**Kick-off: automatic belt tensioner, small diesel car engine**

Garages that change the ribbed accessory belt on this engine want a new automatic tensioner with it. We will supply 100,000 a year to the spare-parts trade. The tensioner presses a smooth pulley on the belt's back and calms the shake of the firing engine.

**Given by the engine** (seen from the engine, in mm from the upper bolt hole)
- Three M8 engine bolts: at 0, 0; 22.5 left and 29.5 down; 20.5 right and 40 down. They clamp lengths of 47.5, 25.5 and 25.5 mm against pads in one plane.
- Belt: six ribs, 21.4 mm wide, 4.8 mm thick. Its mid-plane lies 17.25 mm from the pads.
- Pulley: 70 mm across. With a belt of nominal length its centre is 83.3 right and 84.5 up.
- The belt passes round the pulley's left side. The lower span leaves to the right, 29 degrees downward. Wrap is 70 to 120 degrees, depending on the engine's accessories.

**Targets**
- Static belt tension of 250 to 400 N at nominal belt length.
- Peaks of 1,000 N on the pulley without lasting damage.
- At least three times as much damping when the belt throws the pulley off as when the pulley follows a slack belt.
- Pulley swing of 35 mm or more, for fitting and stretch.
- Pulley axis within 0.5 degree of true.
- At most 150 N by hand on a 300 mm spanner. A plain 5 mm pin then holds the tensioner back.
- If the belt breaks, the moving parts are caught.
- Room: 340 x 220 mm in the belt's plane, 70 mm deep from the pads. Mass: 2 kg at most.
- -40 to 120 C, with road grit, salt and oil mist.

**Shop.** We machine, press, weld and assemble. Regular suppliers forge, extrude, mould plastics and rubber, sinter, cast in sand, die or shell, wind springs, heat treat, plate and paint.

## Design

### What the belt asks of the arm

I design for 1,200 N on the pulley, a fifth over the brief's peak. The belt's mid-plane is 17.25 mm from the pads and the pulley is 24.5 mm wide, so only 5 mm is left in front of it. The arm must therefore run behind the pulley.

The lower span's direction is fixed. I put the pivot where the arm stands square to that span at nominal belt length, 44.5 mm right of the upper hole and 14.5 mm above it. The span then passes between the pulley and the spring's cup. With an 80 mm arm the belt runs 80 - 35 - 4.8 = 40.2 mm from the pivot, and the cup's radius is 35 mm.

A travel of 30 degrees swings the pulley 2 x 80 x sin 15 = 41 mm.

### Spring torque, and what is left for the damper

A torsion spring gives 36 Nm at mid-travel. That is 450 N at the pulley, less about 20 N for the damper's gas, so 430 N. Belt tension is 430 / (1 - cos wrap): 287 N at 120 degrees.

At the peak the belt turns the arm with 1,200 x 0.080 = 96 Nm. The spring answers 36 Nm, so about 60 Nm is left for damping.

| Choice | Taken | Weighed against it | Why that loses |
|---|---|---|---|
| Damping | one-way oil strut | friction ring in the hub | 60 Nm of friction both ways beats the spring's 36 Nm, so the arm would not follow a slack belt |
| Arm length | 80 mm | 70 mm | the belt would run 30 mm from the pivot, inside the cup's 35 mm |
| Spring wire | flat, 6.5 x 6 mm | round | 6.5 mm round wire has 1,670 MPa at 45 Nm; 7.6 mm wire brings the stress down, but 5.5 coils are then 49 mm long in 42 mm of room |
| Strut's lower anchor | lug on the tube's side | eye at the tube's end | the tube ends 181 mm from the rod eye, and the bracket would have to reach beyond that; with the lug the anchor is 99 mm away |
| Castings | aluminium | iron, 2.6 times as dense | 0.35 kg is left under the mass limit, which iron uses up once the castings weigh 0.22 kg in aluminium; they weigh well over that |

### A spring shared by two castings

The spring lies about a third in the bracket's cup and the rest in the arm's hub, which keeps the depth down. Its stiffness is 206,000 x 135 / 838 = 33,200 Nmm per radian, or 0.58 Nm a degree. Wound by 47 degrees at the rest stop, it gives 27 Nm there and 45 Nm at full lift. The stress is then 45,000 / 42.25 = 1,070 MPa.

The plain wire ends butt on cast blocks. Glass-filled supports carry the end coils, and the front one bridges the gap between cup and hub.

A lug on the arm runs in an arc pocket of the bracket. The pocket's ends limit the travel and catch the arm if the belt breaks. At 28 degrees of lift a 5.2 mm hole in the arm meets a socket in the bracket, for the fitter's pin. A 24 mm hexagon behind the pulley takes the spanner.

### A pivot that does not hang on friction

A 20 mm steel shaft is pressed into the bracket against a shoulder and riveted at the front. Two lined bushes make a 30 mm long bearing in the hub. An O-ring squeezed in a cone keeps dirt out and seats the arm on a plastic thrust washer. A steel end plate, staked on the shaft, backs the washer.

### A strut that is firm one way

The strut lengthens by 28.4 mm over the arm's travel, so its mean lever is 28.4 / 0.524 = 54 mm. At 45 bar on the 237 mm2 beside the rod it pulls 1.07 kN and resists 58 Nm.

On lift a thin disc shuts the piston's ports, and oil passes a 0.9 mm bleed. On return the disc bends away. The strut lies closer to level than upright, so free gas could reach the piston; a floating gas piston keeps it apart from the oil. The piston moves 7 mm of the 12 mm it has.

The price of the side lug is bending. The rod eye sees 335 N sideways with the strut short and 258 N at full lift. There the rod has 258 x 71.4 / 96.4 = 191 MPa of bending at the guide. An 8 mm rod would have 366 MPa, so I take 10 mm. The tube's wall is 2 mm for the lug's weld; pressure alone gives it only 23 MPa.

### The pulley

Two equal pressed shells grip a 6203 bearing. Its 17 mm bore leaves 3.25 mm of wall in the arm's spigot round the bolt's 10.5 mm hole. A 12 mm bore would leave 0.75 mm.

### Pieces and processes at 100,000 a year

| Piece | Material | Process, and what it asks |
|---|---|---|
| Bracket, arm | aluminium A380 | pressure die casting, then machining; 2 degrees of draft, 1 on the spanner's hexagon, pockets from both sides, 0.5 mm stock on seats |
| Pivot shaft | C10C | cold headed, turned, ground; ends soft for riveting |
| Pulley bolt | 23MnB4 | cold headed, hardened, zinc plated |
| End cap | C10C | cold headed; a spigot for welding |
| Spring | spring steel | coiled, coated; gaps between coils |
| Pulley shells, dust shield | DC01 | blanked, drawn, pierced; the shells' bearing seat bored |
| End plate, seal washer | DC01 | stamped |
| Side lug; valve disc | S235; spring steel | stamped; the lug's hole reamed |
| Tube, rod eye; sleeves | S235; S355 | cut from tube; the eye has a flat for the rod |
| Rod | C45 | turned, induction hardened, ground, chromed |
| Piston, rod guide, separator | sintered steel | pressed, sintered; grooves turned |
| Thrust washer, piston band, eye and lug bushes | PA6 | moulded |
| Spring supports, gas piston | PA6-GF30 | moulded; the gas piston's seal groove turned |
| Boot | NBR | moulded round a core |

Bought: bearing, lined bushes, rivets, O-rings, rod seal, M5 locknut and two flanged M8 bolts.

### Getting a wound spring into place

1. Rivet the shells round the bearing.
2. Weld cap and lug to the tube and the eye to the rod, then ream, and chrome the rod. Thread boot, washer, guide, disc and piston on the rod.
3. Push in the gas piston over nitrogen at 4 bar. Roll the tube into the separator, fill with oil, insert the rod, and roll the bead and mouth. Seat the boot, then fit bushes and sleeves in eye and lug.
4. Press the shaft into the bracket and rivet it. Add O-ring, support and spring.
5. Fit the arm with its two bushes and the second support, and start it on the shaft. A fixture's pin through the hub's floor winds the spring while the arm goes home. The thrust washer's peg then shuts that hole. Stake the end plate.
6. Bolt on pulley and shield at 30 Nm, then the strut.

### Check against the brief

The model that follows doesn't yet have the changes named below. Its release waits for a check of the spanner's room in the engine bay, the lug's weld and the buyer's word on small wraps and on damping in slow motion, and for the points still open in the table and the list.

| Target | Verdict |
|---|---|
| Engine bolts, belt plane, pulley | met: bolts spaced as given, clamping 46 + 1.5 and 24 + 1.5 mm; belt plane at 15.75 + 1.5 = 17.25 mm; 70 mm pulley at 44.5 + 80 x cos 61 = 83.3 and 14.5 + 80 x sin 61 = 84.5 mm |
| Tension 250 to 400 N | **missed in part**: met from 95 to 120 degrees of wrap at the spring's nominal torque, but by only 4 N at 95, so its tolerance has yet to be counted in; about 650 N at 70 degrees. Tension spreads 2.3-fold over the wraps and the target 1.6-fold, so no single spring will do. Question to the buyer: a second version with a weaker spring, or no sale for engines with the small wraps? The weaker spring would leave the damper (430 - 400 x 0.66) x 0.080 = 13 Nm more of a peak, so the strut and the bracket's leg must be checked for that first |
| 1,000 N peaks | to be tested; at 1,200 N the arm's worst notches are estimated at 150 MPa, against a yield of 160. The lug's weld is estimated to last some 600,000 full peaks, and the engine's real load pattern is unknown. The peaks have to be counted on the engine and the weld sized to outlast them, which may cost some mass |
| Damping ratio of 3 | **missed in slow motion**: expected above about 0.05 m/s of rod speed, where it is to be tested, but not below. Question to the buyer: must it hold for such slow motion too? A smaller bleed would help, but raises the oil's pressure in a fast throw |
| Swing of 35 mm | met, 41 mm |
| Axis within 0.5 degree | play gives 0.04 / 30 = 0.08 degree; bending under load to be tested |
| 150 N by hand | **missed narrowly**: about 155 N at full lift with the spanner across the arm; about 125 N with it pointing outward. The fitting instructions therefore show it pointing outward; whether the engine bay has room for it there is still to be checked |
| 5 mm locking pin | met: holes of 5.2 and 5.8 mm; 0.58 x 75 / 0.037 = 1,180 N loads the pin to 60 MPa in shear, where mild steel yields at about 135 |
| Caught if the belt breaks | the stop is there; its impact is to be tested |
| 340 x 220 x 70 mm | met, 303 x 191 x 60 mm over the whole travel |
| 2 kg | met, 1.65 kg |
| -40 to 120 C, dirt | to be tested; the boot and the pivot's O-ring are NBR, commonly good for about -30 to 100 C, and must first change to a rubber that covers the range |

One trade-off I accept, then four points to settle before release:

- The strut's stroke is short, so it needs high forces.
- The bracket's leg may reach 145 MPa if a peak comes near the rest stop, close to the yield of 160. It must be thickened, or cleared by a finer stress calculation.
- At 120 C the shaft's press fit may fall to 0.002 mm, and the shaft then rests on its rivet. Either the rivet is shown to hold alone, or the fit gets tighter.
- The lug's bushes carry 1,120 / (14 x 4.5) = 18 MPa, which is much for hot PA6. They need a thicker lug or a plastic that is stronger when hot.
- A fast return, above about 0.3 m/s, may draw a short-lived void in the oil. If the engine returns the arm that fast, the ports or the gas pressure must grow.

design.py (build123d, millimetres) builds the pieces and their assembly, and ends with product, the parts list, where each made piece names the folder of its shop programs. Its other words: bodies: what moves as one, the first standing still; joins: how the copies of a body hold; joints: a tree, each at 0 in the pose drawn; holds_by: the pair that keeps a setting, or hand, or load; flexible: thin and springy; stops: copies that meet at the end of a range; loops: pins that close a linkage; springs: their two ends; order: each copy with the way it comes from, and how far; show: about six seconds of the product at work; stands: false if it is held, hung or bolted down; mounted: what a wall, door or bench holds; set: formed after fitting; tube: a soft hose that may be pinched shut; part_of: the larger machine; yearly: how many are made in a year; spec: the ratings, loads, sizes and flows of such a product; tolerances: datums, sizes and fits that matter, by piece. Part 1 of 2:

FILE: design.py
"""Automatic belt tensioner with a hydraulic damper strut.

Castings and pulley are built with +Z toward the engine; a depth is measured back from the face of the spring cup.
The strut's pieces are built along Z, from the centre of the rod eye.
"""
from functools import cache
from math import acos, asin, atan2, cos, degrees, dist, hypot, radians, sin, tan

from build123d import *


# Layout, about the pivot
PIVOT_HEIGHT = 71.1
ARM_LENGTH, ARM_ANGLE = 80, 76
EYE_RADIUS, EYE_ANGLE = 53, 152.5
LEG = (-116, -46)
PULLEY_DEPTH, STRUT_DEPTH = 15.75, 27.5
TRAVEL = 30

# Both castings
DRAFT, WALL, STOCK, EDGE = 2, 3.5, 0.5, 0.8
CHAMBER_R, BOSS_ROOT_R, CUP_FLOOR, HUB_FLOOR = 29.3, 17.5, 4.5, 49  # spring chamber at its floors, and their depths
ABUTMENT_L, ABUTMENT_H = 7.5, 6.5  # blocks that the spring's ends butt on
STOP_INNER, STOP_OUTER, STOP_START, STOP_SPAN, STOP_H, STOP_PLAY = 33, 39.5, 181, 15, 7, 0.6  # lug opposite the pulley, in an arc pocket of the bracket
LOCK_R, LOCK_ANGLE, LOCK_LIFT = 37, 170, 28  # at this lift the fitter's 5 mm pin goes through the arm into the bracket
LOCK_HOLE, LOCK_SOCKET, LOCK_FLOOR = 5.2, 5.8, 9  # drilled in the arm, cored in the bracket
CORED_M8, CORED_MOUNT, CORED_LOCK = 5.5, 6.4, 3.8  # waists of the cast holes before drilling

# Bracket; outlines are (x, y, corner radius)
CUP_R, CUP_DEPTH = 35, 19
MOUNTS = [(-44.5, -14.5), (-67, -44), (-24, -54.5)]
MOUNT_DEPTHS = [46, 24, 24]  # one long and two short engine bolts
MOUNT_HOLE, MOUNT_SINK, MOUNT_R, MOUNT_PROUD = 9, 0.4, 9.3, 1.5  # ISO 273 medium holes for M8
LEG_R, LEG_FRONT = 10.5, 5.5
TENON_HOLE, TENON_SINK, FLARE_D = 12, 2.3, 14  # the shaft's end is riveted into this countersink
SEAT_BOSS_R, SEAT_FLOOR, SEAT_DEPTH, SEAT_SINK = 15.5, 5, 18, 0.5
CUP_MARK, CUP_MARK_D, RIB_PAD, RIB_PAD_R = (-13, 17.5), 8, (-4.5, -44.5), 2.5  # where the die's ejectors push
POCKET_FLOOR, LEDGE_DEPTH, SIDE_POCKET_FLOOR = 16, 12.5, 10
BLOCK = [(-8, 30, 0), (-15, 37.2, 2), (-27, 31.3, 2), (-29, 19, 0)]
WEB = [(-22, 25.5, 0), (-30.8, 20.3, 2), (-42, -2.5, 15), (-51.5, -7.3, 10), (-59.5, -19.5, 30), (-76, -31.5, 45), (-116, -35.7, 0), (-112.5, -55, 0),
       (-103, -50.5, 20), (-82, -50.5, 80), (-26, -61, 0), (-16.5, -60.5, 0), (8.5, -36.8, 20), (20, -28, 0)]
MAIN_POCKET = [(-50, -13.5, 0), (-60.5, -25, 25), (-71, -32.5, 0), (-66, -49.5, 0), (-26, -57.5, 0), (-21, -49, 0), (-39, -14, 0)]
LEDGE = [(-53.5, -14.5, 0), (-63.5, -26, 0), (-27.5, -32, 0), (-35, -14, 0)]
LEG_POCKET = [(-74, -33.3, 0), (-86, -36.2, 40), (-112, -39, 0), (-112, -48, 0), (-82, -47.5, 60), (-69, -49.5, 0)]
LEG_CORE, LEG_CORE_R = [(-97, -41), (-107, -41), (-107, -47), (-97, -47)], 2.9  # short and round-ended, since the strut twists the leg
LEG_PAD_RAMP = (-100, -88)  # the leg's back runs level with the strut boss, then falls to the web
SIDE_POCKET = [(-25.5, -33, 0), (-15, -55, 0), (6, -35, 0)]
TIP_BEVEL = [(-126, -49.5), (-102, -35.5)]
LEG_FALL, LEG_RAMP = (-86, -106), -91
BLOCK_CORE = (35.2, 118, 11, 4.2)  # arc slots that core thick places: radius, start, span, width
WEB_CORE, TRACK_CORE = (35, 186, 20, 4.2), (35.5, 231.5, 3.5, 4.2)
# The deep wall along the top: its edge as (distance along WALL_ANGLE, depth), and the room beside it
WALL_ANGLE = 40
WALL_EDGE = [(-103, CUP_DEPTH), (-81, 35, 30), (-55, MOUNT_DEPTHS[0], 20), (-34, MOUNT_DEPTHS[0], 3), (-24, 32.5), (-20, CUP_DEPTH)]
WALL_ROOM = [(30, 11, 3), (-29, 11, 3), (-38.2, 0, 5), (-40.5, -7.5, 3), (-48, -11, 3), (-57, -22.3, 30), (-75, -34.3, 45), (-135, -40, 3), (-135, -75, 3), (30, -75, 3)]

# Arm
HUB_R, TIP_R, EYE_BOSS_R, BRANCH_W = 33.5, 14, 13.5, 20
HUB_FRONT, ARM_PARTING, BEAM_BACK, HEAD_BACK = CUP_DEPTH + 0.8, 36, 46.5, 42
RIB_W, RIB_FRONT, RIB_SLOPE, ARM_FLOOR = 5, 30.5, (30, 40), 35  # the ribs fall back before the belt crosses them
EJECTOR_AT, EJECTOR_D = (41, 13), 5.5
FLANK_PAD, FLANK_PAD_R, FLANK_PAD_DEPTH = (35.5, 20), 3.5, 31
NOSE_R, NOSE_DEPTH, HUB_BORE, HUB_SINK, ARM_BACK = 15.5, SEAT_DEPTH + 0.3, 23, 0.8, 53
GLAND = 2.5  # cone in the hub's nose: it squeezes the O-ring by 16 %, which seats the arm on its thrust washer
WINDING_HOLE, WINDING_AHEAD = 6.8, 4.3  # in the hub's floor, ahead of the abutment
HEAD_R, SHOULDER_R, SPIGOT_L, SPIGOT_HOLE, PULLEY_THREAD_L = 20, 11, 11, 10.5, 18  # the thread starts behind the spigot, so that the bolt can stretch
STOP_RIB_SPAN, STOP_RIB_W, STOP_RIB_BACK = 23, 11, 40  # carries the lock hole and the stop lug
STOP_CORE = (LOCK_R, 183, 9, 4.6)
BACK_POCKET_R = 4  # corners of the two pockets behind the pulley's branch, which the belt twists
SPANNER_AF, SPANNER_BACK, SPANNER_CORE = 24, 53, 14.5  # hexagon for a 24 mm spanner

# Pivot
SHAFT_D, SHAFT_PLAY, SHAFT_GRIP, SHAFT_FRONT, SHAFT_NOSE, SHAFT_LEAD = 20, 0.04, 0.05, 1, 19.2, 1.5
TENON_D, STUB_D, STAKE_D, STAKE_H = 11.8, 14, 17, 1.5
PLATE_D, PLATE_T, PLATE_HOLE, WASHER_T, PEG_H, BUSH_L = 58, 2.5, 14.2, 1.5, 3, 15
WIRE_W, WIRE_H, WIRE_EDGE = 6.5, 6, 0.5  # flat-rolled wire, across and along the coil
SPRING_D, COILS, PRELOAD, SPRING_ANGLE = 55, 5.5, 47, 60  # 0.58 N m a degree: 27 N m at the rest stop, 36 at mid travel, 45 (1070 MPa) at the lift stop
SUPPORT_T, SUPPORT_H, SUPPORT_PLAY, SUPPORT_BORE_R, RAMP_W, RAMP_START, RAMP_END = 1.2, 19.5, 0.25, 19, 2, 25, 290
COIL_R, SPRING_FRONT, SPRING_BACK = (SPRING_D - WIRE_W) / 2, CUP_FLOOR + SUPPORT_T + WIRE_H / 2, HUB_FLOOR - SUPPORT_T - WIRE_H / 2
PITCH, SPRING_TAIL = (SPRING_BACK - SPRING_FRONT) / COILS, SPRING_ANGLE + 360 * (COILS % 1)

# Pulley, for a six-rib PK belt
PULLEY_D, PULLEY_W, SHELL_T, SHELL_BEND, SHELL_HOLE = 70, 24.5, 1.6, 1, 34
BEARING_BORE, BEARING_D, BEARING_W, BEARING_LAND, BEARING_EDGE = 17, 40, 12, 24.4, 0.6  # ISO 15 size 6203
BEARING_GRIP, SEAT_STOCK = 0.03, 0.15  # N7 seat, drawn small and bored; the shells' lips hold the outer ring both ways
RIVETS, RIVET_CIRCLE, RIVET_HOLE = 5, 55, 3.1
SHIELD_D, SHIELD_T, SHIELD_RISE, SHIELD_LIP, SHIELD_HOLE, DISH_D, DISH_FLOOR_D = 51, 1, 4, 3.5, 10.5, 30, 27
BOLT_HEAD_D, BOLT_HEAD_H = 21, 3.5
BOLT_D, BOLT_L, BOLT_PITCH, BOLT_RUN_OUT = 10, 30, 1.5, 1.6  # M10
SOCKET_POINTS, SOCKET_ROOTS, SOCKET_DEPTH = 6.75, 4.85, 3.2  # ISO 10664 size 40

# Strut
TUBE_D, TUBE_WALL, TUBE_MOUTH, STRUT_END, CAP_T = 24, 2, -28.5, -181, 2  # the wall carries the lug's weld
GROOVES, BEAD_W, BEAD_H = (-132.5, -136.5), 2, 0.5
LUG_OFFSET, LUG_R, LUG_T, LUG_FOOT, LUG_BORE = 29.5, 14, 4.5, 28, 18
EYE_D, EYE_W, EYE_BORE = 28, 10, 20
EYE_FLAT = 1  # takes the whole end of the rod
SLEEVE_D, SLEEVE_WALL, SLEEVE_L, BUSH_FLANGE_D = 14, 2.5, 13, 23
BUSH_OVER, BUSH_PLAY = 0.1, 0.25  # by which a bush, as moulded, is larger than its reamed hole and its bore than the sleeve
BOOT_D, BOOT_T, FOLDS, FOLD_PITCH, FOLD_ROOT_D, BOOT_TOP, CUFF_END = 26, 0.85, 4, 3.1, 13, -14.7, -41
STRUT_BOLT_D, STRUT_BOLT_L, STRUT_BOLT_AF, STRUT_BOLT_HEAD, STRUT_BOLT_FLANGE = 8, 25, 13, 8, 21
ROD_SIZE, ROD_D, STEM_D, STEM_L, ROD_THREAD_L, ROD_SHOULDER = 10, 9.94, 5, 21, 10.5, -105  # the rod before its chrome
NECK_D, NECK_AT, NECK_RAMP, NECK_L, SHOULDER_D, LEAD_IN = 9, -14, 1.2, 3.7, 7, 3  # the rod's neck holds the boot, its shoulder the valve disc
BOOT_FIT, COLLAR_T, COLLAR_L, VENT_W = 0.95, 1.2, 3, 2
VALVE_HOLE, PISTON_HOLE, SEAL_WASHER_D, SEAL_WASHER_HOLE = 5.4, 5.2, 19.8, 10.6
MOUTH_SINK, MOUTH_LEAD = 0.6, 1.7  # 20 degree lead-in for the O-rings, which ends up in the rolled lip
LIP_HOLE, SEAL_WASHER_T, GUIDE_BEAD, SEAL_D, SEAL_H = 16, 1.5, -38.5, 16, 4
GUIDE_L, GUIDE_BORE, GUIDE_BUSH_L, GUIDE_GROOVE_D, GUIDE_GROOVE_W, GUIDE_GROOVE_AT = 17, 12, 12, 17.6, 2.1, 11.5
PISTON_D, PISTON_L, PORTS, PORT_D, PORT_R, GALLERY_W = 19.4, 12, 3, 1.5, 6.5, 2.6
BAND_T, BAND_W, BAND_AT, BAND_WRAP = 1, 6, 1.6, 355
DISC_D, DISC_T, BLEED_D = 17, 0.2, 0.9
SEPARATOR_L, SEPARATOR_HOLE = 12, 2
FLOAT_D, FLOAT_L, FLOAT_HOLLOW, FLOAT_CROWN, FLOAT_GAP = 19.7, 10, 13.5, 4.5, 12  # gas piston, and the oil between it and the separator
FLOAT_GROOVE_D, FLOAT_GROOVE_W, FLOAT_GROOVE_AT = 16.8, 2.7, 5.3
FLOAT_WELL_D, FLOAT_WELL_H = 13.5, 0.6  # the crown is sunk inside its rim, so that the gate's scar touches nothing


def polar(r, angle):
    return r * cos(radians(angle)), r * sin(radians(angle))


BORE = TUBE_D - 2 * TUBE_WALL
PULLEY, EYE = polar(ARM_LENGTH, ARM_ANGLE), polar(EYE_RADIUS, EYE_ANGLE)
ARM_EYE = polar(EYE_RADIUS, EYE_ANGLE - ARM_ANGLE)
STRUT_ANGLE = degrees(atan2(EYE[1] - LEG[1], EYE[0] - LEG[0]) - asin(LUG_OFFSET / dist(EYE, LEG)))
LEG_BACK, EYE_BOSS_FRONT = STRUT_DEPTH - SLEEVE_L / 2, STRUT_DEPTH + SLEEVE_L / 2
BUSH_END = SLEEVE_L / 2 - 0.3
SHOULDER_DEPTH, SHIELD_DEPTH = PULLEY_DEPTH + BEARING_W / 2, PULLEY_DEPTH - BEARING_W / 2
SPIGOT_DEPTH, PLATE_DEPTH = SHOULDER_DEPTH - SPIGOT_L, ARM_BACK + WASHER_T
GUIDE_TOP = TUBE_MOUTH - TUBE_WALL - SEAL_WASHER_T
PISTON_TOP = ROD_SHOULDER - DISC_T
ARM_LOCK, BRACKET_LOCK = polar(LOCK_R, LOCK_ANGLE), polar(LOCK_R, ARM_ANGLE + LOCK_ANGLE - LOCK_LIFT)
WINDING_AT = polar(COIL_R, SPRING_TAIL - ARM_ANGLE - degrees(asin(WINDING_AHEAD / COIL_R)))
ROD_TOP, ROD_TIP = EYE_FLAT - EYE_D / 2, ROD_SHOULDER - STEM_L
SLOPE = tan(radians(DRAFT))
UP, DOWN = (Align.CENTER, Align.CENTER, Align.MIN), (Align.CENTER, Align.CENTER, Align.MAX)


def outline(corners):
    """A polygon of corners (x, y) or (x, y, radius)."""
    with BuildSketch() as sketch:
        Polygon(*[c[:2] for c in corners], align=None)
        for x, y, r in (c for c in corners if len(c) > 2 and c[2]):
            fillet(sketch.vertices().sort_by_distance((x, y, 0))[0], r)
    return sketch.sketch


def disc(r, at=(0, 0)):
    with BuildSketch() as sketch:
        with Locations(at):
            Circle(r)
    return sketch.sketch


def sector(inner, outer, start, span):
    with BuildSketch() as sketch:
        Circle(outer)
        Circle(inner, mode=Mode.SUBTRACT)
        Polygon((0, 0), polar(2 * outer, start), polar(2 * outer, start + span), align=None, mode=Mode.INTERSECT)
    return sketch.sketch


def arc_slot(radius, start, span, width):
    with BuildSketch() as sketch:
        with BuildLine(mode=Mode.PRIVATE) as path:
            CenterArc((0, 0), radius, start, span)
        SlotArc(path.wire(), width)
    return sketch.sketch


def rounded(shape, r):
    """The outline with its outer corners rounded, or its inner ones if r is negative."""
    return Sketch([Face(f.outer_wire().offset_2d(-r).offset_2d(r)) for f in shape.faces()])


def prism(shape, start, end, nose=0, draft=DRAFT):
    """A drafted body that narrows from one depth to the other, where its edge has the radius nose."""
    with BuildPart() as body:
        for face in shape.faces():
            face = face if face.normal_at().Z * (start - end) > 0 else -face
            extrude(face.moved(Pos(Z=-start)), abs(end - start), taper=draft)
        if nose:
            fillet(body.edges().group_by(Axis.Z)[-1 if end < start else 0], nose)
    return body.part


def across(profile):
    """A profile of (x, depth), drawn right through a casting."""
    with BuildPart() as body:
        with BuildSketch(Plane.XZ):
            add(outline([(x, -depth, *r) for x, depth, *r in profile]))
        extrude(amount=100, both=True)
    return body.part


def revolved(profile):
    with BuildPart() as body:
        with BuildSketch(Plane.XZ):
            add(outline(profile))
        revolve(axis=Axis.Z)
    return body.part


def ring(outer, inner, length):
    with BuildPart() as body:
        with BuildSketch():
            Circle(outer / 2)
            Circle(inner / 2, mode=Mode.SUBTRACT)
        extrude(amount=length)
    return body.part


def cored(at, d, front, parting, back):
    """The room of two tapered core pins that meet at the parting."""
    return [prism(disc(d / 2 + abs(end - parting) * SLOPE, at), end, parting) for end in (front, back)]


def chamber(floor, mouth, boss_r, boss_end):
    """The spring's room in a casting, round a boss that rises from its floor to boss_end."""
    wide = CHAMBER_R + abs(mouth - floor) * SLOPE
    over = [(0, -mouth), (0, -boss_end), (boss_r, -boss_end)] if abs(boss_end - floor) < abs(mouth - floor) else [(boss_r, -mouth)]
    return revolved([*over, (BOSS_ROOT_R, -floor, 1.5), (CHAMBER_R, -floor, 1), (wide, -mouth)])


def bore(at, d, front, back, mouth=0):
    """A drilled hole, countersunk by mouth at its front."""
    sink = [(d / 2, -front - mouth), (d / 2 + mouth, -front)] if mouth else [(d / 2, -front)]
    return revolved([(0, -front), (0, -back), (d / 2, -back), *sink]).moved(Pos(*at))


def abutment(side):
    """The block on a chamber's floor, which the wire's end meets on the X axis."""
    foot = SUPPORT_T * SLOPE + 0.04
    floor = CUP_FLOOR if side > 0 else HUB_FLOOR
    plan = outline([(SUPPORT_BORE_R, side * foot, 1), (CHAMBER_R + 1.5, side * foot), (CHAMBER_R + 1.5, -side * ABUTMENT_L), (SUPPORT_BORE_R, -side * ABUTMENT_L, 1)])
    return prism(plan, floor, floor + side * ABUTMENT_H)


@cache
def cast_bracket():
    bosses = [disc(MOUNT_R, at) for at in MOUNTS]
    plan = rounded(disc(CUP_R) + outline(BLOCK) + outline(WEB) + bosses + disc(LEG_R, LEG), -1)
    lands = [disc(MOUNT_R - 0.5, at) for at in MOUNTS] + [disc(LEG_R - 1, LEG), disc(RIB_PAD_R, RIB_PAD)]
    main_pocket, leg_pocket, side_pocket = (rounded(outline(corners) - lands, 1.8) for corners in (MAIN_POCKET, LEG_POCKET, SIDE_POCKET))
    (x0, y0), (x1, y1), tip = *TIP_BEVEL, LEG[0] - 2 * LEG_R
    ramp = across([(tip, LEG_FRONT + 0.5), (LEG_FALL[1], LEG_FRONT + 0.5, 10), (LEG_RAMP, POCKET_FLOOR + 0.5, 15),
                   (LEG_FALL[0] + 2, POCKET_FLOOR + 0.5), (LEG_FALL[0] + 2, 2 * CUP_DEPTH), (tip, 2 * CUP_DEPTH)])
    with BuildPart() as bracket:
        add(prism(plan, CUP_DEPTH, 0, EDGE))
        # deep wall, long and short bolt bosses, strut boss
        wall = prism(plan, CUP_DEPTH, MOUNT_DEPTHS[0]) & across(WALL_EDGE).rotate(Axis.Z, WALL_ANGLE)
        add(wall - prism(outline(WALL_ROOM), MOUNT_DEPTHS[0], CUP_DEPTH, 0.6) - prism(disc(HUB_R + 1.7), MOUNT_DEPTHS[0], CUP_DEPTH))
        for boss, depth in zip(bosses, MOUNT_DEPTHS):
            add(prism(boss, CUP_DEPTH, depth + STOCK))
            add(prism(boss, CUP_DEPTH, -MOUNT_PROUD - STOCK))
        add(prism(disc(LEG_R, LEG), CUP_DEPTH, LEG_BACK + STOCK))
        add(prism(plan, CUP_DEPTH, LEG_BACK) & across([(LEG[0], CUP_DEPTH), (LEG[0], LEG_BACK), (LEG_PAD_RAMP[0], LEG_BACK, 20), (LEG_PAD_RAMP[1], CUP_DEPTH)]))
        # pockets between the ribs
        add(prism(main_pocket, 0, POCKET_FLOOR, 1), mode=Mode.SUBTRACT)
        add(prism(side_pocket, 0, SIDE_POCKET_FLOOR, 1), mode=Mode.SUBTRACT)
        add(prism(leg_pocket, 0, POCKET_FLOOR, 1) - ramp, mode=Mode.SUBTRACT)
        add(prism(outline(LEDGE), POCKET_FLOOR, LEDGE_DEPTH, draft=25))
        add(prism(disc(CUP_MARK_D / 2, CUP_MARK), 0, 0.2, draft=10), mode=Mode.SUBTRACT)
        # the leg falls toward its bevelled tip
        add(across([(LEG_FALL[0], 0), (LEG_FALL[1], LEG_FRONT), (tip, LEG_FRONT), (tip, 0)]), mode=Mode.SUBTRACT)
        with Locations(Pos(x0, y0, -LEG_FRONT) * Rot(Z=degrees(atan2(y1 - y0, x1 - x0))) * Rot(X=-45)):
            Box(40, 30, 20, align=(Align.MIN, Align.CENTER, Align.MIN), mode=Mode.SUBTRACT)
        # spring chamber with shaft boss, abutment, stop pocket and lock hole
        add(chamber(CUP_FLOOR, CUP_DEPTH, SEAT_BOSS_R, SEAT_DEPTH + STOCK), mode=Mode.SUBTRACT)
        add(abutment(1).rotate(Axis.Z, SPRING_ANGLE))
        track = sector(STOP_INNER - STOP_PLAY, STOP_OUTER + STOP_PLAY, ARM_ANGLE + STOP_START - TRAVEL, STOP_SPAN + TRAVEL)
        add(prism(track, CUP_DEPTH, CUP_DEPTH - STOP_H), mode=Mode.SUBTRACT)
        add(prism(disc(LOCK_SOCKET / 2, BRACKET_LOCK), CUP_DEPTH, LOCK_FLOOR, 0.8), mode=Mode.SUBTRACT)
        # cores
        for slot in (BLOCK_CORE, WEB_CORE, TRACK_CORE):
            add(prism(arc_slot(*slot), CUP_DEPTH, WALL, 0.8), mode=Mode.SUBTRACT)
        add(prism(rounded(outline(LEG_CORE), LEG_CORE_R), LEG_BACK + STOCK, LEG_FRONT) & ramp.moved(Pos(Z=-WALL)), mode=Mode.SUBTRACT)
        add(prism(disc(TENON_HOLE / 2 - 0.4), 0, SEAT_FLOOR - 1), mode=Mode.SUBTRACT)
        add(prism(disc(SHAFT_D / 2 - 0.3), SEAT_DEPTH + STOCK, SEAT_FLOOR + STOCK, 0.8), mode=Mode.SUBTRACT)
        add(cored(LEG, CORED_M8, LEG_FRONT, CUP_DEPTH, LEG_BACK + STOCK), mode=Mode.SUBTRACT)
        for at, depth in zip(MOUNTS, MOUNT_DEPTHS):
            add(cored(at, CORED_MOUNT, -MOUNT_PROUD - STOCK, CUP_DEPTH, depth + STOCK), mode=Mode.SUBTRACT)
    return bracket.part

def make_bracket():
    with BuildPart() as bracket:
        add(cast_bracket())
        for at, depth in zip(MOUNTS, MOUNT_DEPTHS):
            add(bore(at, 2 * MOUNT_R + 1, -MOUNT_PROUD - STOCK, -MOUNT_PROUD), mode=Mode.SUBTRACT)
            add(bore(at, 2 * MOUNT_R + 1, depth, depth + STOCK), mode=Mode.SUBTRACT)
            add(bore(at, MOUNT_HOLE, -MOUNT_PROUD, depth, MOUNT_SINK), mode=Mode.SUBTRACT)
        add(bore((0, 0), 2 * SEAT_BOSS_R + 2, SEAT_DEPTH, SEAT_DEPTH + STOCK), mode=Mode.SUBTRACT)
        add(bore((0, 0), TENON_HOLE, 0, SEAT_DEPTH, TENON_SINK), mode=Mode.SUBTRACT)
        add(bore((0, 0), SHAFT_D, SEAT_FLOOR, SEAT_DEPTH), mode=Mode.SUBTRACT)  # H7
        add(prism(disc(SHAFT_D / 2 + SEAT_SINK), SEAT_DEPTH, SEAT_DEPTH - 1, draft=45), mode=Mode.SUBTRACT)
        add(bore(LEG, 2 * LEG_R + 1, LEG_BACK, LEG_BACK + STOCK), mode=Mode.SUBTRACT)
        add(bore(LEG, STRUT_BOLT_D, 0, LEG_BACK), mode=Mode.SUBTRACT)  # M8
    return bracket.part


def branch(width, length, angle=0):
    return outline([(0, -width / 2), (length, -width / 2), (length, width / 2), (0, width / 2)]).rotate(Axis.Z, angle)


@cache
def cast_arm():
    head, eye_angle = (ARM_LENGTH, 0), EYE_ANGLE - ARM_ANGLE
    flank = 90 - degrees(asin((HUB_R - TIP_R) / ARM_LENGTH))
    (hx, hy), (tx, ty) = polar(HUB_R, flank), polar(TIP_R, flank)
    hub = disc(HUB_R)
    beam = hub + outline([(hx, -hy), (ARM_LENGTH + tx, -ty), (ARM_LENGTH + tx, ty), (hx, hy)]) + disc(HEAD_R, head)
    tip, hexagon = ARM_LENGTH + HEAD_R + 1, SPANNER_AF / 2 / cos(radians(30))
    plan = rounded(beam + branch(BRANCH_W, EYE_RADIUS, eye_angle) + disc(EYE_BOSS_R, ARM_EYE), -3)
    inside = Face(plan.face().outer_wire().offset_2d(-WALL)) - hub - branch(RIB_W, tip)
    front_pockets = Face(beam.face().outer_wire().offset_2d(-WALL - 0.5)) - hub - branch(RIB_W, tip) - disc(SHOULDER_R + 0.5, head)
    back_pockets = inside - branch(WALL, EYE_RADIUS + EYE_BOSS_R, eye_angle) - disc(hexagon + 0.6, head) - disc(STRUT_BOLT_D - 1, ARM_EYE)
    pockets = back_pockets.faces().sort_by(Axis.X)
    eye_slots, beam_pockets = pockets[:-2], pockets[-2:]
    stop_rib = arc_slot(LOCK_R, LOCK_ANGLE, STOP_RIB_SPAN, STOP_RIB_W)
    with BuildPart() as arm:
        add(prism(rounded(beam, -3), ARM_PARTING, HUB_FRONT))
        add(across([(RIB_SLOPE[0], HUB_FRONT), (RIB_SLOPE[1], RIB_FRONT), (tip, RIB_FRONT), (tip, HUB_FRONT)]), mode=Mode.SUBTRACT)
        add(prism(hub, ARM_PARTING, HUB_FRONT))
        add(prism(plan, ARM_PARTING, EYE_BOSS_FRONT + STOCK))
        add(prism(disc(EYE_BOSS_R - 1, ARM_EYE), ARM_PARTING, EYE_BOSS_FRONT - STOCK))
        add(prism(plan, ARM_PARTING, BEAM_BACK, EDGE))
        add(across([(HUB_R + 2, BEAM_BACK), (tip, HEAD_BACK), (tip, ARM_BACK), (HUB_R + 2, ARM_BACK)]), mode=Mode.SUBTRACT)
        add(prism(rounded(front_pockets, 1.8), HUB_FRONT, ARM_FLOOR, 1), mode=Mode.SUBTRACT)
        for side in (1, -1):
            add(prism(disc(EJECTOR_D / 2, (EJECTOR_AT[0], side * EJECTOR_AT[1])), ARM_FLOOR, ARM_FLOOR - 0.4, draft=10))
        add(prism(disc(FLANK_PAD_R, FLANK_PAD), ARM_FLOOR, FLANK_PAD_DEPTH))
        # pockets at the back, hub floor, thrust pad, bearing spigot and spanner hexagon
        add(prism(rounded(eye_slots, 1.2) + rounded(beam_pockets, BACK_POCKET_R), BEAM_BACK + STOCK, ARM_FLOOR + WALL, 0.8), mode=Mode.SUBTRACT)
        add(prism(disc(HUB_R - 1.2), BEAM_BACK, ARM_BACK - STOCK, 2))
        add(prism(disc(PLATE_D / 2 + 0.5), ARM_BACK - STOCK, ARM_BACK + STOCK))
        add(prism(disc(SHOULDER_R + 0.5, head), ARM_PARTING, SHOULDER_DEPTH - STOCK))
        add(prism(disc(BEARING_BORE / 2 + 0.8, head), SHOULDER_DEPTH, SPIGOT_DEPTH - STOCK))
        add(prism(outline([(*polar(hexagon, a), 1) for a in range(0, 360, 60)]).moved(Pos(*head)), HEAD_BACK, SPANNER_BACK, draft=DRAFT / 2))
        # spring chamber with hub nose, abutment and stop lug
        add(chamber(HUB_FLOOR, HUB_FRONT, NOSE_R, NOSE_DEPTH), mode=Mode.SUBTRACT)
        add(prism(disc(NOSE_R), HUB_FRONT, NOSE_DEPTH - STOCK))
        add(abutment(-1).rotate(Axis.Z, SPRING_TAIL - ARM_ANGLE))
        add([prism(stop_rib, ARM_PARTING, end) for end in (HUB_FRONT, STOP_RIB_BACK)])
        add(prism(sector(STOP_INNER, STOP_OUTER, STOP_START, STOP_SPAN), HUB_FRONT, HUB_FRONT - STOP_H))
        add(prism(arc_slot(*STOP_CORE), STOP_RIB_BACK, HUB_FRONT + 2 * WALL, 0.8), mode=Mode.SUBTRACT)
        add(cored((0, 0), HUB_BORE - 2, NOSE_DEPTH - STOCK, ARM_PARTING, ARM_BACK + STOCK), mode=Mode.SUBTRACT)
        add(prism(disc(BOLT_D / 2 - 1, head), SPIGOT_DEPTH - STOCK, SHOULDER_DEPTH + PULLEY_THREAD_L - 2), mode=Mode.SUBTRACT)
        add(prism(disc(SPANNER_CORE / 2, head), SPANNER_BACK, SHOULDER_DEPTH + PULLEY_THREAD_L), mode=Mode.SUBTRACT)
        add(cored(ARM_EYE, CORED_M8, EYE_BOSS_FRONT - STOCK, ARM_PARTING, ARM_BACK), mode=Mode.SUBTRACT)
        add(cored(ARM_LOCK, CORED_LOCK, HUB_FRONT, ARM_PARTING, STOP_RIB_BACK), mode=Mode.SUBTRACT)
    return arm.part


def make_arm():
    head, top = (ARM_LENGTH, 0), SPIGOT_DEPTH
    with BuildPart() as arm:
        add(cast_arm())
        add(bore((0, 0), PLATE_D + 4, ARM_BACK, ARM_BACK + STOCK), mode=Mode.SUBTRACT)
        add(bore((0, 0), 2 * NOSE_R + 2, NOSE_DEPTH - STOCK, NOSE_DEPTH), mode=Mode.SUBTRACT)
        add(bore((0, 0), HUB_BORE, NOSE_DEPTH, ARM_BACK, GLAND), mode=Mode.SUBTRACT)
        add(prism(disc(HUB_BORE / 2 + HUB_SINK), ARM_BACK, ARM_BACK - 1, draft=45), mode=Mode.SUBTRACT)
        add(bore(WINDING_AT, WINDING_HOLE, HUB_FLOOR - 1, ARM_BACK), mode=Mode.SUBTRACT)
        add(bore(ARM_LOCK, LOCK_HOLE, HUB_FRONT, STOP_RIB_BACK), mode=Mode.SUBTRACT)
        add(bore(ARM_EYE, EYE_D, EYE_BOSS_FRONT - STOCK, EYE_BOSS_FRONT), mode=Mode.SUBTRACT)
        add(bore(ARM_EYE, STRUT_BOLT_D, EYE_BOSS_FRONT, ARM_BACK), mode=Mode.SUBTRACT)  # M8
        add(bore(head, 2 * SHOULDER_R + 2, top - STOCK, SHOULDER_DEPTH) - bore(head, BEARING_BORE, top, SHOULDER_DEPTH), mode=Mode.SUBTRACT)
        add(bore(head, SPIGOT_HOLE, top, SHOULDER_DEPTH), mode=Mode.SUBTRACT)
        add(bore(head, BOLT_D, SHOULDER_DEPTH, SHOULDER_DEPTH + PULLEY_THREAD_L), mode=Mode.SUBTRACT)  # M10
    return arm.part


def shaft_profile():
    """Tenon, press seat, journal and stub: the shaft between its two riveted ends."""
    seat, journal, nose = (SHAFT_D + SHAFT_GRIP) / 2, (SHAFT_D - SHAFT_PLAY) / 2, SHAFT_NOSE / 2
    return [(TENON_D / 2, -SEAT_FLOOR, 0.2), (nose, -SEAT_FLOOR), (seat, -SEAT_FLOOR - SHAFT_LEAD), (seat, -SEAT_DEPTH), (journal, -SEAT_DEPTH),
            (journal, SHAFT_LEAD - PLATE_DEPTH), (nose, -PLATE_DEPTH), (STUB_D / 2, -PLATE_DEPTH, 0.2)]


def make_pivot_shaft():
    rim, back = TENON_HOLE / 2 + TENON_SINK, -PLATE_DEPTH - PLATE_T
    flare = [(0, -SHAFT_FRONT), (FLARE_D / 2, -SHAFT_FRONT), (FLARE_D / 2, FLARE_D / 2 - rim), (TENON_D / 2, TENON_D / 2 - rim)]
    return revolved([*flare, *shaft_profile(), (STUB_D / 2, back), (STAKE_D / 2, back), (STAKE_D / 2, back - STAKE_H, 1), (0, back - STAKE_H)])


def wrapped_bush(shaft, housing, length):  # ISO 3547, PTFE lined
    inner, outer, lead = shaft / 2, housing / 2, (housing - shaft) / 3
    return revolved([(inner, 0), (outer - 0.4 * lead, 0), (outer, lead), (outer, length - lead), (outer - 0.4 * lead, length), (inner, length)])


def make_pivot_bush():
    return wrapped_bush(SHAFT_D, HUB_BORE, BUSH_L)


def make_thrust_washer():
    """Its peg shuts the winding hole and keys it to the arm, so that it slides on the steel end plate only."""
    with BuildPart() as washer:
        add(ring(PLATE_D, SHAFT_D + 0.6, WASHER_T))
        add(prism(disc(WINDING_HOLE / 2 - 0.15, WINDING_AT), -WASHER_T, -WASHER_T - PEG_H, draft=1))
        add(prism(disc(WINDING_HOLE / 2 - WASHER_T, WINDING_AT), -WASHER_T - PEG_H, -WASHER_T, 0.4, 1), mode=Mode.SUBTRACT)
    return washer.part


def make_end_plate():
    return ring(PLATE_D, PLATE_HOLE, PLATE_T)


def make_spring():
    """Coiled to the length at which it sits: it gives torque only, and no thrust."""
    with BuildPart() as spring:
        with BuildLine():
            coil = Helix(PITCH, COILS * PITCH, COIL_R, lefthand=True)
        with BuildSketch(Plane(coil @ 0, x_dir=(1, 0, 0), z_dir=coil % 0)):
            RectangleRounded(WIRE_W, WIRE_H, WIRE_EDGE)
        sweep(is_frenet=True)
    return spring.part


def support_wall(inset=0):
    """Radii of a spring support's wall at its floor and at its rim."""
    floor = CHAMBER_R - SUPPORT_PLAY - inset
    return floor, floor + SUPPORT_H * SLOPE


def make_spring_support():
    """The front one reaches 4 mm into the hub, and with the grease in it shuts the gap between cup and hub as a labyrinth."""
    (outer, outer_rim), (inner, inner_rim) = support_wall(), support_wall(SUPPORT_T)
    low = SUPPORT_T + PITCH * RAMP_START / 360
    with BuildPart() as ramp:  # lies under the end coil
        with BuildLine():
            Helix(PITCH, PITCH * (RAMP_END - RAMP_START) / 360, COIL_R, center=(0, 0, low), lefthand=True)
        with BuildSketch(Plane.XZ):
            with Locations((COIL_R, low)):
                Trapezoid(RAMP_W + 2 * PITCH * SLOPE, PITCH, 90 - DRAFT, align=(Align.CENTER, Align.MAX))
        sweep(is_frenet=True)
        split(bisect_by=Plane.XY.offset(SUPPORT_T / 2))
    with BuildPart() as support:
        add(revolved([(SUPPORT_BORE_R, 0), (outer, 0, 1.5), (outer_rim, SUPPORT_H), (inner_rim, SUPPORT_H), (inner, SUPPORT_T, 0.6), (SUPPORT_BORE_R, SUPPORT_T)]))
        add(ramp.part.rotate(Axis.Z, -RAMP_START))
        window = outline([(0, -0.6), (CUP_R, -0.6), (CUP_R, ABUTMENT_L + 0.6), (0, ABUTMENT_L + 0.6)])  # takes the abutment
        add(prism(window, 0, -ABUTMENT_H - 0.5), mode=Mode.SUBTRACT)
        add(prism(sector(SUPPORT_BORE_R - 1, inner, 3 - RAMP_START, RAMP_START), 0, -2 * SUPPORT_T, draft=1), mode=Mode.SUBTRACT)  # lets the winding pin through
    return support.part


def make_pulley_shell(finished=True):
    seat, lip, tread, t, r = (BEARING_D - BEARING_GRIP) / 2, BEARING_W / 2, PULLEY_D / 2, SHELL_T, SHELL_BEND
    drawn, hole = seat - SEAT_STOCK, SHELL_HOLE / 2 if finished else 0
    with BuildPart() as shell:
        add(revolved([(hole, lip), (drawn, lip, BEARING_EDGE), (drawn, 0, r + t), (tread, 0, r + t), (tread, PULLEY_W / 2), (tread - t, PULLEY_W / 2),
                      (tread - t, t, r), (drawn + t, t, r), (drawn + t, lip + t, BEARING_EDGE + t), (hole, lip + t)]))
        if finished:
            add(revolved([(0, 0), (seat, 0), (seat, lip, BEARING_EDGE), (0, lip)]), mode=Mode.SUBTRACT)
            with PolarLocations(RIVET_CIRCLE / 2, RIVETS, -90):
                Hole(RIVET_HOLE / 2)
    return shell.part


def make_bearing_ring(inner, outer, edge=0):
    return revolved([(inner / 2, 0), (outer / 2, 0, edge), (outer / 2, BEARING_W, edge), (inner / 2, BEARING_W)])


def make_rivet():
    """Semi-tubular rivet 3 x 5, with its end rolled over."""
    grip = 2 * SHELL_T
    return revolved([(0, -0.9), (1.5, -0.75, 3), (2.75, -0.25), (2.75, 0), (1.5, 0), (1.5, grip), (2.25, grip), (2.25, grip + 0.7, 0.5),
                     (1.05, grip + 0.7, 0.5), (1.05, grip - 0.2), (0, grip - 0.6)])


def make_dust_shield(pierced=True):
    t, rim, rise, hole = SHIELD_T, SHIELD_D / 2, SHIELD_RISE, SHIELD_HOLE / 2 if pierced else 0
    floor, mouth = DISH_FLOOR_D / 2, DISH_D / 2
    shift = t * tan(atan2(rise, mouth - floor) / 2)
    return revolved([(hole, 0), (floor + shift, 0, 1 + t), (mouth + shift, rise, 1), (rim - t, rise, 1.5), (rim - t, rise + t - SHIELD_LIP), (rim, rise + t - SHIELD_LIP),
                     (rim, rise + t, 1.5 + t), (mouth, rise + t, 1 + t), (floor, t, 1), (hole, t)])


def socket_points():
    mean, lobe = (SOCKET_POINTS + SOCKET_ROOTS) / 4, (SOCKET_POINTS - SOCKET_ROOTS) / 4
    return [polar(mean + lobe * cos(radians(6 * a)), a) for a in range(0, 360, 5)]


def bolt_head():
    return [(BOLT_D / 2, 0, 0.25), (BOLT_HEAD_D / 2, 0, 0.4), (BOLT_HEAD_D / 2, BOLT_HEAD_H, 1.2), (0, BOLT_HEAD_H)]


def make_pulley_bolt():
    r = BOLT_D / 2
    with BuildPart() as bolt:
        add(revolved([(0, -BOLT_L), (r - 1, -BOLT_L), (r, 1 - BOLT_L), *bolt_head()]))
        with BuildSketch(Plane.XY.offset(BOLT_HEAD_H)):
            with BuildLine():
                Spline(socket_points(), periodic=True)
            make_face()
        extrude(amount=-SOCKET_DEPTH, mode=Mode.SUBTRACT)
    return bolt.part


def make_tube():
    outer, inner, end = TUBE_D / 2, BORE / 2, STRUT_END + CAP_T
    beads = sorted((*GROOVES, GUIDE_BEAD))

    def wall(r, width):
        return [p for z in beads for p in ((r, z - width / 2), (r - BEAD_H, z - width / 4), (r - BEAD_H, z + width / 4), (r, z + width / 2))]

    lip = [(outer, TUBE_MOUTH, TUBE_WALL + 0.2), (LIP_HOLE / 2 + MOUTH_LEAD, TUBE_MOUTH), (LIP_HOLE / 2, TUBE_MOUTH - MOUTH_SINK),
           (LIP_HOLE / 2, TUBE_MOUTH - TUBE_WALL), (inner, TUBE_MOUTH - TUBE_WALL, 0.2)]
    return revolved([(outer, end), *wall(outer, 0.8 * BEAD_W), *lip, *wall(inner, BEAD_W)[::-1], (inner, end)])


def cap_profile():
    spigot = BORE / 2 - 0.1
    return [(0, 0), (TUBE_D / 2, 0, 1.5), (TUBE_D / 2, CAP_T), (spigot, CAP_T), (spigot, 2 * CAP_T, 0.6), (0, 2 * CAP_T)]


def make_end_cap():
    return revolved(cap_profile())


def lug_corners():
    """In the lug's flat, about its hole: X points away from the tube, Y along it."""
    foot = TUBE_D / 2 - LUG_OFFSET
    flank = atan2(-LUG_FOOT, foot) + acos(LUG_R / hypot(foot, LUG_FOOT))
    return [(foot, LUG_R, 1), (foot, -LUG_FOOT, 1), (LUG_R, LUG_R * tan(flank / 2), LUG_R - 0.1), (LUG_R, LUG_R, LUG_R - 0.1)]


def make_side_lug():
    with BuildPart() as lug:
        with BuildSketch():
            add(outline(lug_corners()))
            Circle(LUG_BORE / 2, mode=Mode.SUBTRACT)
        extrude(amount=LUG_T)
    return lug.part


SEPARATOR_AT = GROOVES[0] + 3 - SEPARATOR_L
GUIDE_AT, PISTON_AT = GUIDE_TOP - GUIDE_L, PISTON_TOP - PISTON_L
PLUG_D, PLUG_GROOVE_D, BAND_D = BORE - 0.1, BORE - 2 * BEAD_H, BORE - 0.04
BAND_SEAT_D, GUIDE_BEAD_AT = BAND_D - 2 * BAND_T, GUIDE_TOP - GUIDE_BEAD - BEAD_W / 2
FLOAT_AT = SEPARATOR_AT - FLOAT_GAP - FLOAT_L
GAS_L = FLOAT_AT - STRUT_END - 2 * CAP_T


def make_separator(turned=True):
    with BuildPart() as separator:
        Cylinder(PLUG_D / 2, SEPARATOR_L, align=UP)
        Hole(SEPARATOR_HOLE / 2)
        if turned:
            with Locations(*[(0, 0, z - SEPARATOR_AT - BEAD_W / 2) for z in GROOVES]):
                add(ring(TUBE_D, PLUG_GROOVE_D, BEAD_W), mode=Mode.SUBTRACT)
    return separator.part


def make_gas_piston(turned=True):
    with BuildPart() as piston:
        add(prism(disc(FLOAT_D / 2), 0, -FLOAT_L, draft=0.5))
        add(prism(disc(FLOAT_WELL_D / 2), -FLOAT_L, FLOAT_WELL_H - FLOAT_L, draft=45), mode=Mode.SUBTRACT)
        add(prism(disc(FLOAT_HOLLOW / 2), 0, FLOAT_WELL_H + FLOAT_CROWN - FLOAT_L, 1.5), mode=Mode.SUBTRACT)
        if turned:
            with Locations((0, 0, FLOAT_GROOVE_AT)):
                add(ring(TUBE_D, FLOAT_GROOVE_D, FLOAT_GROOVE_W), mode=Mode.SUBTRACT)
    return piston.part

def make_rod_guide(hole=GUIDE_BORE, turned=True):
    """Holds the rod seal and the bush inside; the tube's bead and the O-ring lie in its two grooves."""
    r, pocket = hole / 2, GUIDE_L - GUIDE_BUSH_L
    with BuildPart() as guide:
        add(revolved([(r, pocket), (SEAL_D / 2, pocket), (SEAL_D / 2, 0), (PLUG_D / 2, 0), (PLUG_D / 2, GUIDE_L), (r, GUIDE_L)]))
        if turned:
            for at, floor, width in ((GUIDE_BEAD_AT, PLUG_GROOVE_D, BEAD_W), (GUIDE_GROOVE_AT, GUIDE_GROOVE_D, GUIDE_GROOVE_W)):
                with Locations((0, 0, at)):
                    add(ring(TUBE_D, floor, width), mode=Mode.SUBTRACT)
    return guide.part


def make_guide_bush():
    return wrapped_bush(ROD_SIZE, GUIDE_BORE, GUIDE_BUSH_L)


def make_seal_washer():
    return ring(SEAL_WASHER_D, SEAL_WASHER_HOLE, SEAL_WASHER_T)


def make_rod_seal():
    """U-cup 10 x 16 x 4, heel on z = 0, with its lips as they stand before fitting."""
    r, outer, h, lip = ROD_SIZE / 2, SEAL_D / 2, SEAL_H, 0.4
    mid = (r + outer) / 2
    return revolved([(mid, 0.55 * h, 0.3), (mid - 0.6, h), (r, h), (r - lip, 0.8 * h), (r + 0.15, 0), (outer - 0.15, 0), (outer + lip, 0.8 * h), (outer, h), (mid + 0.6, h)])


def make_o_ring(inner, cord):
    with BuildPart() as o_ring:
        Torus((inner + cord) / 2, cord / 2)
    return o_ring.part


def make_rod():
    r, stem, neck = ROD_D / 2, STEM_D / 2, NECK_D / 2
    return revolved([(0, ROD_TIP), (stem - 0.6, ROD_TIP), (stem, ROD_TIP + 0.6), (stem, ROD_SHOULDER, 0.2), (SHOULDER_D / 2, ROD_SHOULDER), (r, ROD_SHOULDER + LEAD_IN),
                     (r, NECK_AT - NECK_L), (neck, NECK_AT - NECK_L, 0.4), (neck, NECK_AT - NECK_RAMP), (r, NECK_AT), (r, ROD_TOP), (0, ROD_TOP)])


def make_rod_eye():
    with BuildPart() as eye:
        Cylinder(EYE_D / 2, EYE_W)
        Hole(EYE_BORE / 2)
        split(bisect_by=Plane.YZ.offset(ROD_TOP))
    return eye.part


def make_piston(turned=True):
    inner, outer = PORT_R - GALLERY_W / 2, PORT_R + GALLERY_W / 2
    with BuildPart() as piston:
        Cylinder(PISTON_D / 2, PISTON_L, align=UP)
        Hole(PISTON_HOLE / 2)
        add(revolved([(inner, PISTON_L), (inner + 0.15, PISTON_L - 0.8), (outer - 0.15, PISTON_L - 0.8), (outer, PISTON_L)]), mode=Mode.SUBTRACT)  # links the ports
        with PolarLocations(PORT_R, PORTS):
            Hole(PORT_D / 2)
        if turned:
            with Locations((0, 0, BAND_AT - 0.1)):
                add(ring(TUBE_D, BAND_SEAT_D, BAND_W + 0.2), mode=Mode.SUBTRACT)
    return piston.part


def make_piston_band():  # slit, so that it springs into the piston's groove
    with BuildPart() as band:
        with BuildSketch(Plane.XZ):
            with Locations((BAND_SEAT_D / 2, 0)):
                Rectangle(BAND_T, BAND_W, align=Align.MIN)
        revolve(axis=Axis.Z, revolution_arc=BAND_WRAP)
    return band.part


def make_valve_disc():
    with BuildPart() as valve:
        add(ring(DISC_D, VALVE_HOLE, DISC_T))
        with Locations((PORT_R, 0)):
            Hole(BLEED_D / 2)
    return valve.part


def make_piston_nut():  # ISO 7040 M5, self-locking
    with BuildPart() as nut:
        with BuildSketch():
            RegularPolygon(4, 6, major_radius=False)
            Circle(STEM_D / 2, mode=Mode.SUBTRACT)
        extrude(amount=4.7)
        add(ring(7.5, STEM_D, 6.2))
    return nut.part


def make_boot():
    """Folds as they lie with the strut short. Collar and cuff are 5 % under size; they catch in the rod's neck and the tube's groove."""
    half, step, outside, bore_r = BOOT_T / 2, FOLD_PITCH / 2, BOOT_D / 2, BOOT_FIT * TUBE_D / 2
    collar, crest, root, shoulder = BOOT_FIT * NECK_D / 2, outside - half - 0.2, FOLD_ROOT_D / 2 + half, BOOT_TOP - FOLDS * FOLD_PITCH
    line = [(collar + half, BOOT_TOP)]
    for top in (BOOT_TOP - k * FOLD_PITCH for k in range(FOLDS)):
        line += [(crest, top), (crest, top - step), (root, top - step), (root, top - FOLD_PITCH)]
    line += [(outside - half, shoulder), (outside - half, TUBE_MOUTH - 1)]
    bead = [(bore_r, GUIDE_BEAD + 0.8), (bore_r - 0.3, GUIDE_BEAD), (bore_r, GUIDE_BEAD - 0.8)]
    with BuildPart() as boot:
        with BuildSketch(Plane.XZ):
            with BuildLine():
                FilletPolyline(line, radius=0.75)
                offset(amount=half)
            make_face()
            with Locations((collar, BOOT_TOP + half)):
                Rectangle(COLLAR_T, COLLAR_L, align=(Align.MIN, Align.MAX))
            add(outline([(bore_r + 0.6, CUFF_END), (outside + 0.5, CUFF_END, 0.4), (outside + 0.5, CUFF_END + 1, 0.4), (outside, CUFF_END + 2.5),
                         (outside, TUBE_MOUTH), (outside - half, TUBE_MOUTH), (bore_r, TUBE_MOUTH - 2), *bead, (bore_r, CUFF_END + 1)]))
        revolve(axis=Axis.Z)
        with Locations((0, 0, CUFF_END)):  # groove in the cuff that lets the folds breathe
            Box(VENT_W, TUBE_D / 2 + 0.3, TUBE_MOUTH - CUFF_END, align=(Align.CENTER, Align.MIN, Align.MIN), mode=Mode.SUBTRACT)
    return boot.part


def make_bush(hole, width):
    """One of two flanged bushes that are pressed into a hole of this size and width, whose middle is z = 0. They turn on the greased sleeve."""
    r, neck, flange, end = (SLEEVE_D + BUSH_PLAY) / 2, (hole + BUSH_OVER) / 2, BUSH_FLANGE_D / 2, 0.05
    return revolved([(r, end), (neck - 0.25, end), (neck, end + 0.25), (neck, width / 2), (flange, width / 2, 0.4), (flange, BUSH_END), (r + 0.3, BUSH_END), (r, BUSH_END - 0.6)])


def make_eye_bush():
    return make_bush(EYE_BORE, EYE_W)


def make_lug_bush():
    return make_bush(LUG_BORE, LUG_T)


def make_sleeve():
    return ring(SLEEVE_D, SLEEVE_D - 2 * SLEEVE_WALL, SLEEVE_L)


def make_strut_bolt():
    r, flat, flange = STRUT_BOLT_D / 2, STRUT_BOLT_AF / 2, STRUT_BOLT_FLANGE / 2
    with BuildPart() as bolt:
        with BuildSketch():
            RegularPolygon(flat, 6, major_radius=False, rotation=30)
        extrude(amount=STRUT_BOLT_HEAD)
        add(revolved([(0, 0), (flange, 0), (flange, STRUT_BOLT_HEAD - 2.4), (flat - 0.2, STRUT_BOLT_HEAD), (0, STRUT_BOLT_HEAD)]), mode=Mode.INTERSECT)
        add(revolved([(0, -STRUT_BOLT_L), (r - 0.9, -STRUT_BOLT_L), (r, 1.25 - STRUT_BOLT_L), (r, 0), (flange, 0), (flange, 1.3, 0.5), (flat, 2.2), (0, 2.2)]))
    return bolt.part


def spot(at, depth):
    """A point of the layout in the product's frame."""
    return [at[0], depth, PIVOT_HEIGHT + at[1]]


def facing(at, depth, turn=0, flip=False):
    """Places a piece on the layout with its +Z toward the engine, or away from it."""
    return Pos(*spot(at, depth)) * Rot(X=90) * Rot(Z=turn) * Rot(Y=180 * flip)


def on_strut(z):
    return [*(Vector(*spot(EYE, STRUT_DEPTH)) + Vector(*ALONG) * z)]


def lifted(angle):
    """The arm at this angle, and the gas piston where it makes up for the rod that has left the oil."""
    stroke = (dist(polar(EYE_RADIUS, EYE_ANGLE - angle), LEG) ** 2 - LUG_OFFSET**2) ** 0.5 - (dist(EYE, LEG) ** 2 - LUG_OFFSET**2) ** 0.5
    return {"lift": angle, "float": round(stroke * (ROD_D / BORE) ** 2, 1)}


PIVOT, FRONT, BACK = (0, 0), [0, -1, 0], [0, 1, 0]
ALONG = [cos(radians(STRUT_ANGLE)), 0, sin(radians(STRUT_ANGLE))]
TAIL, ASIDE = [-v for v in ALONG], [-ALONG[2], 0, ALONG[0]]
RIVET_COPIES = [f"Rivet-{k + 1}" for k in range(RIVETS)]
BLACK, ZINC = "black paint", "zinc steel"
BEARING = {"bought": "sealed ball bearing 6203-2RS C3, 17 x 40 x 12, high-temperature grease", "material": "bearing steel 100Cr6", "finish": "steel"}

if __name__ == "__main__":
    strut = Pos(*spot(EYE, STRUT_DEPTH)) * Rot(Y=90 - STRUT_ANGLE)
    shell, support, rivet, sleeve, strut_bolt = make_pulley_shell(), make_spring_support(), make_rivet(), make_sleeve(), make_strut_bolt()
    assembly = Compound(children=[
        facing(PIVOT, 0) * make_bracket(),  # Bracket-1
        facing(PIVOT, 0) * make_pivot_shaft(),  # Pivot shaft-1
        facing(PIVOT, CUP_FLOOR, SPRING_ANGLE + 180, True) * support,  # Spring support-1
        facing(PIVOT, SPRING_BACK, SPRING_TAIL) * make_spring(),  # Spring-1
        facing(PIVOT, HUB_FLOOR, SPRING_TAIL) * support,  # Spring support-2
        facing(PIVOT, SEAT_DEPTH + GLAND / 2) * make_o_ring(19.5, 3),  # Pivot O-ring-1
        facing(PIVOT, 0, ARM_ANGLE) * make_arm(),  # Arm-1
        *[facing(PIVOT, ARM_BACK - k * BUSH_L) * make_pivot_bush() for k in (1, 0)],  # Pivot bush
        facing(PIVOT, PLATE_DEPTH, ARM_ANGLE) * make_thrust_washer(),  # Thrust washer-1
        facing(PIVOT, PLATE_DEPTH + PLATE_T) * make_end_plate(),  # End plate-1
        facing(PULLEY, PULLEY_DEPTH) * shell,  # Pulley shell-1
        facing(PULLEY, PULLEY_DEPTH, flip=True) * shell,  # Pulley shell-2
        facing(PULLEY, SHOULDER_DEPTH) * make_bearing_ring(BEARING_BORE, BEARING_LAND),  # Bearing inner ring-1
        facing(PULLEY, SHOULDER_DEPTH) * make_bearing_ring(BEARING_LAND + 0.1, BEARING_D, BEARING_EDGE),  # Bearing outer ring-1
        *[facing(PULLEY, PULLEY_DEPTH + SHELL_T) * place * rivet for place in PolarLocations(RIVET_CIRCLE / 2, RIVETS, -90)],  # Rivet
        facing(PULLEY, SHIELD_DEPTH) * make_dust_shield(),  # Dust shield-1
        facing(PULLEY, SHIELD_DEPTH - SHIELD_T) * make_pulley_bolt(),  # Pulley bolt-1
        strut * make_tube(),  # Tube-1
        strut * Pos(Z=STRUT_END) * make_end_cap(),  # End cap-1
        facing(LEG, STRUT_DEPTH + LUG_T / 2, STRUT_ANGLE - 90) * make_side_lug(),  # Side lug-1
        strut * Pos(Z=FLOAT_AT) * make_gas_piston(),  # Gas piston-1
        strut * Pos(Z=FLOAT_AT + FLOAT_GROOVE_AT + FLOAT_GROOVE_W / 2) * make_o_ring(16.5, 2),  # Gas piston O-ring-1
        strut * Pos(Z=SEPARATOR_AT) * make_separator(),  # Separator-1
        strut * Pos(Z=GUIDE_TOP) * Rot(X=180) * make_rod_guide(),  # Rod guide-1
        strut * Pos(Z=GUIDE_AT) * make_guide_bush(),  # Guide bush-1
        strut * Pos(Z=GUIDE_TOP - GUIDE_GROOVE_AT - GUIDE_GROOVE_W / 2) * make_o_ring(17, 1.5),  # Guide O-ring-1
        strut * Pos(Z=GUIDE_TOP) * Rot(X=180) * make_rod_seal(),  # Rod seal-1
        strut * Pos(Z=GUIDE_TOP) * make_seal_washer(),  # Seal washer-1
        strut * make_rod(),  # Rod-1
        facing(EYE, STRUT_DEPTH, STRUT_ANGLE) * make_rod_eye(),  # Rod eye-1
        strut * Pos(Z=PISTON_TOP) * make_valve_disc(),  # Valve disc-1
        strut * Pos(Z=PISTON_AT) * make_piston(),  # Piston-1
        strut * Pos(Z=PISTON_AT + BAND_AT) * make_piston_band(),  # Piston band-1
        strut * Pos(Z=PISTON_AT) * Rot(X=180) * make_piston_nut(),  # Piston nut-1
        strut * make_boot(),  # Boot-1
        *[facing(EYE, STRUT_DEPTH, flip=flip) * make_eye_bush() for flip in (False, True)],  # Eye bush
        *[facing(LEG, STRUT_DEPTH, flip=flip) * make_lug_bush() for flip in (False, True)],  # Lug bush
        facing(EYE, EYE_BOSS_FRONT) * sleeve,  # Sleeve-1
        facing(LEG, EYE_BOSS_FRONT) * sleeve,  # Sleeve-2
        facing(EYE, LEG_BACK) * strut_bolt,  # Strut bolt-1
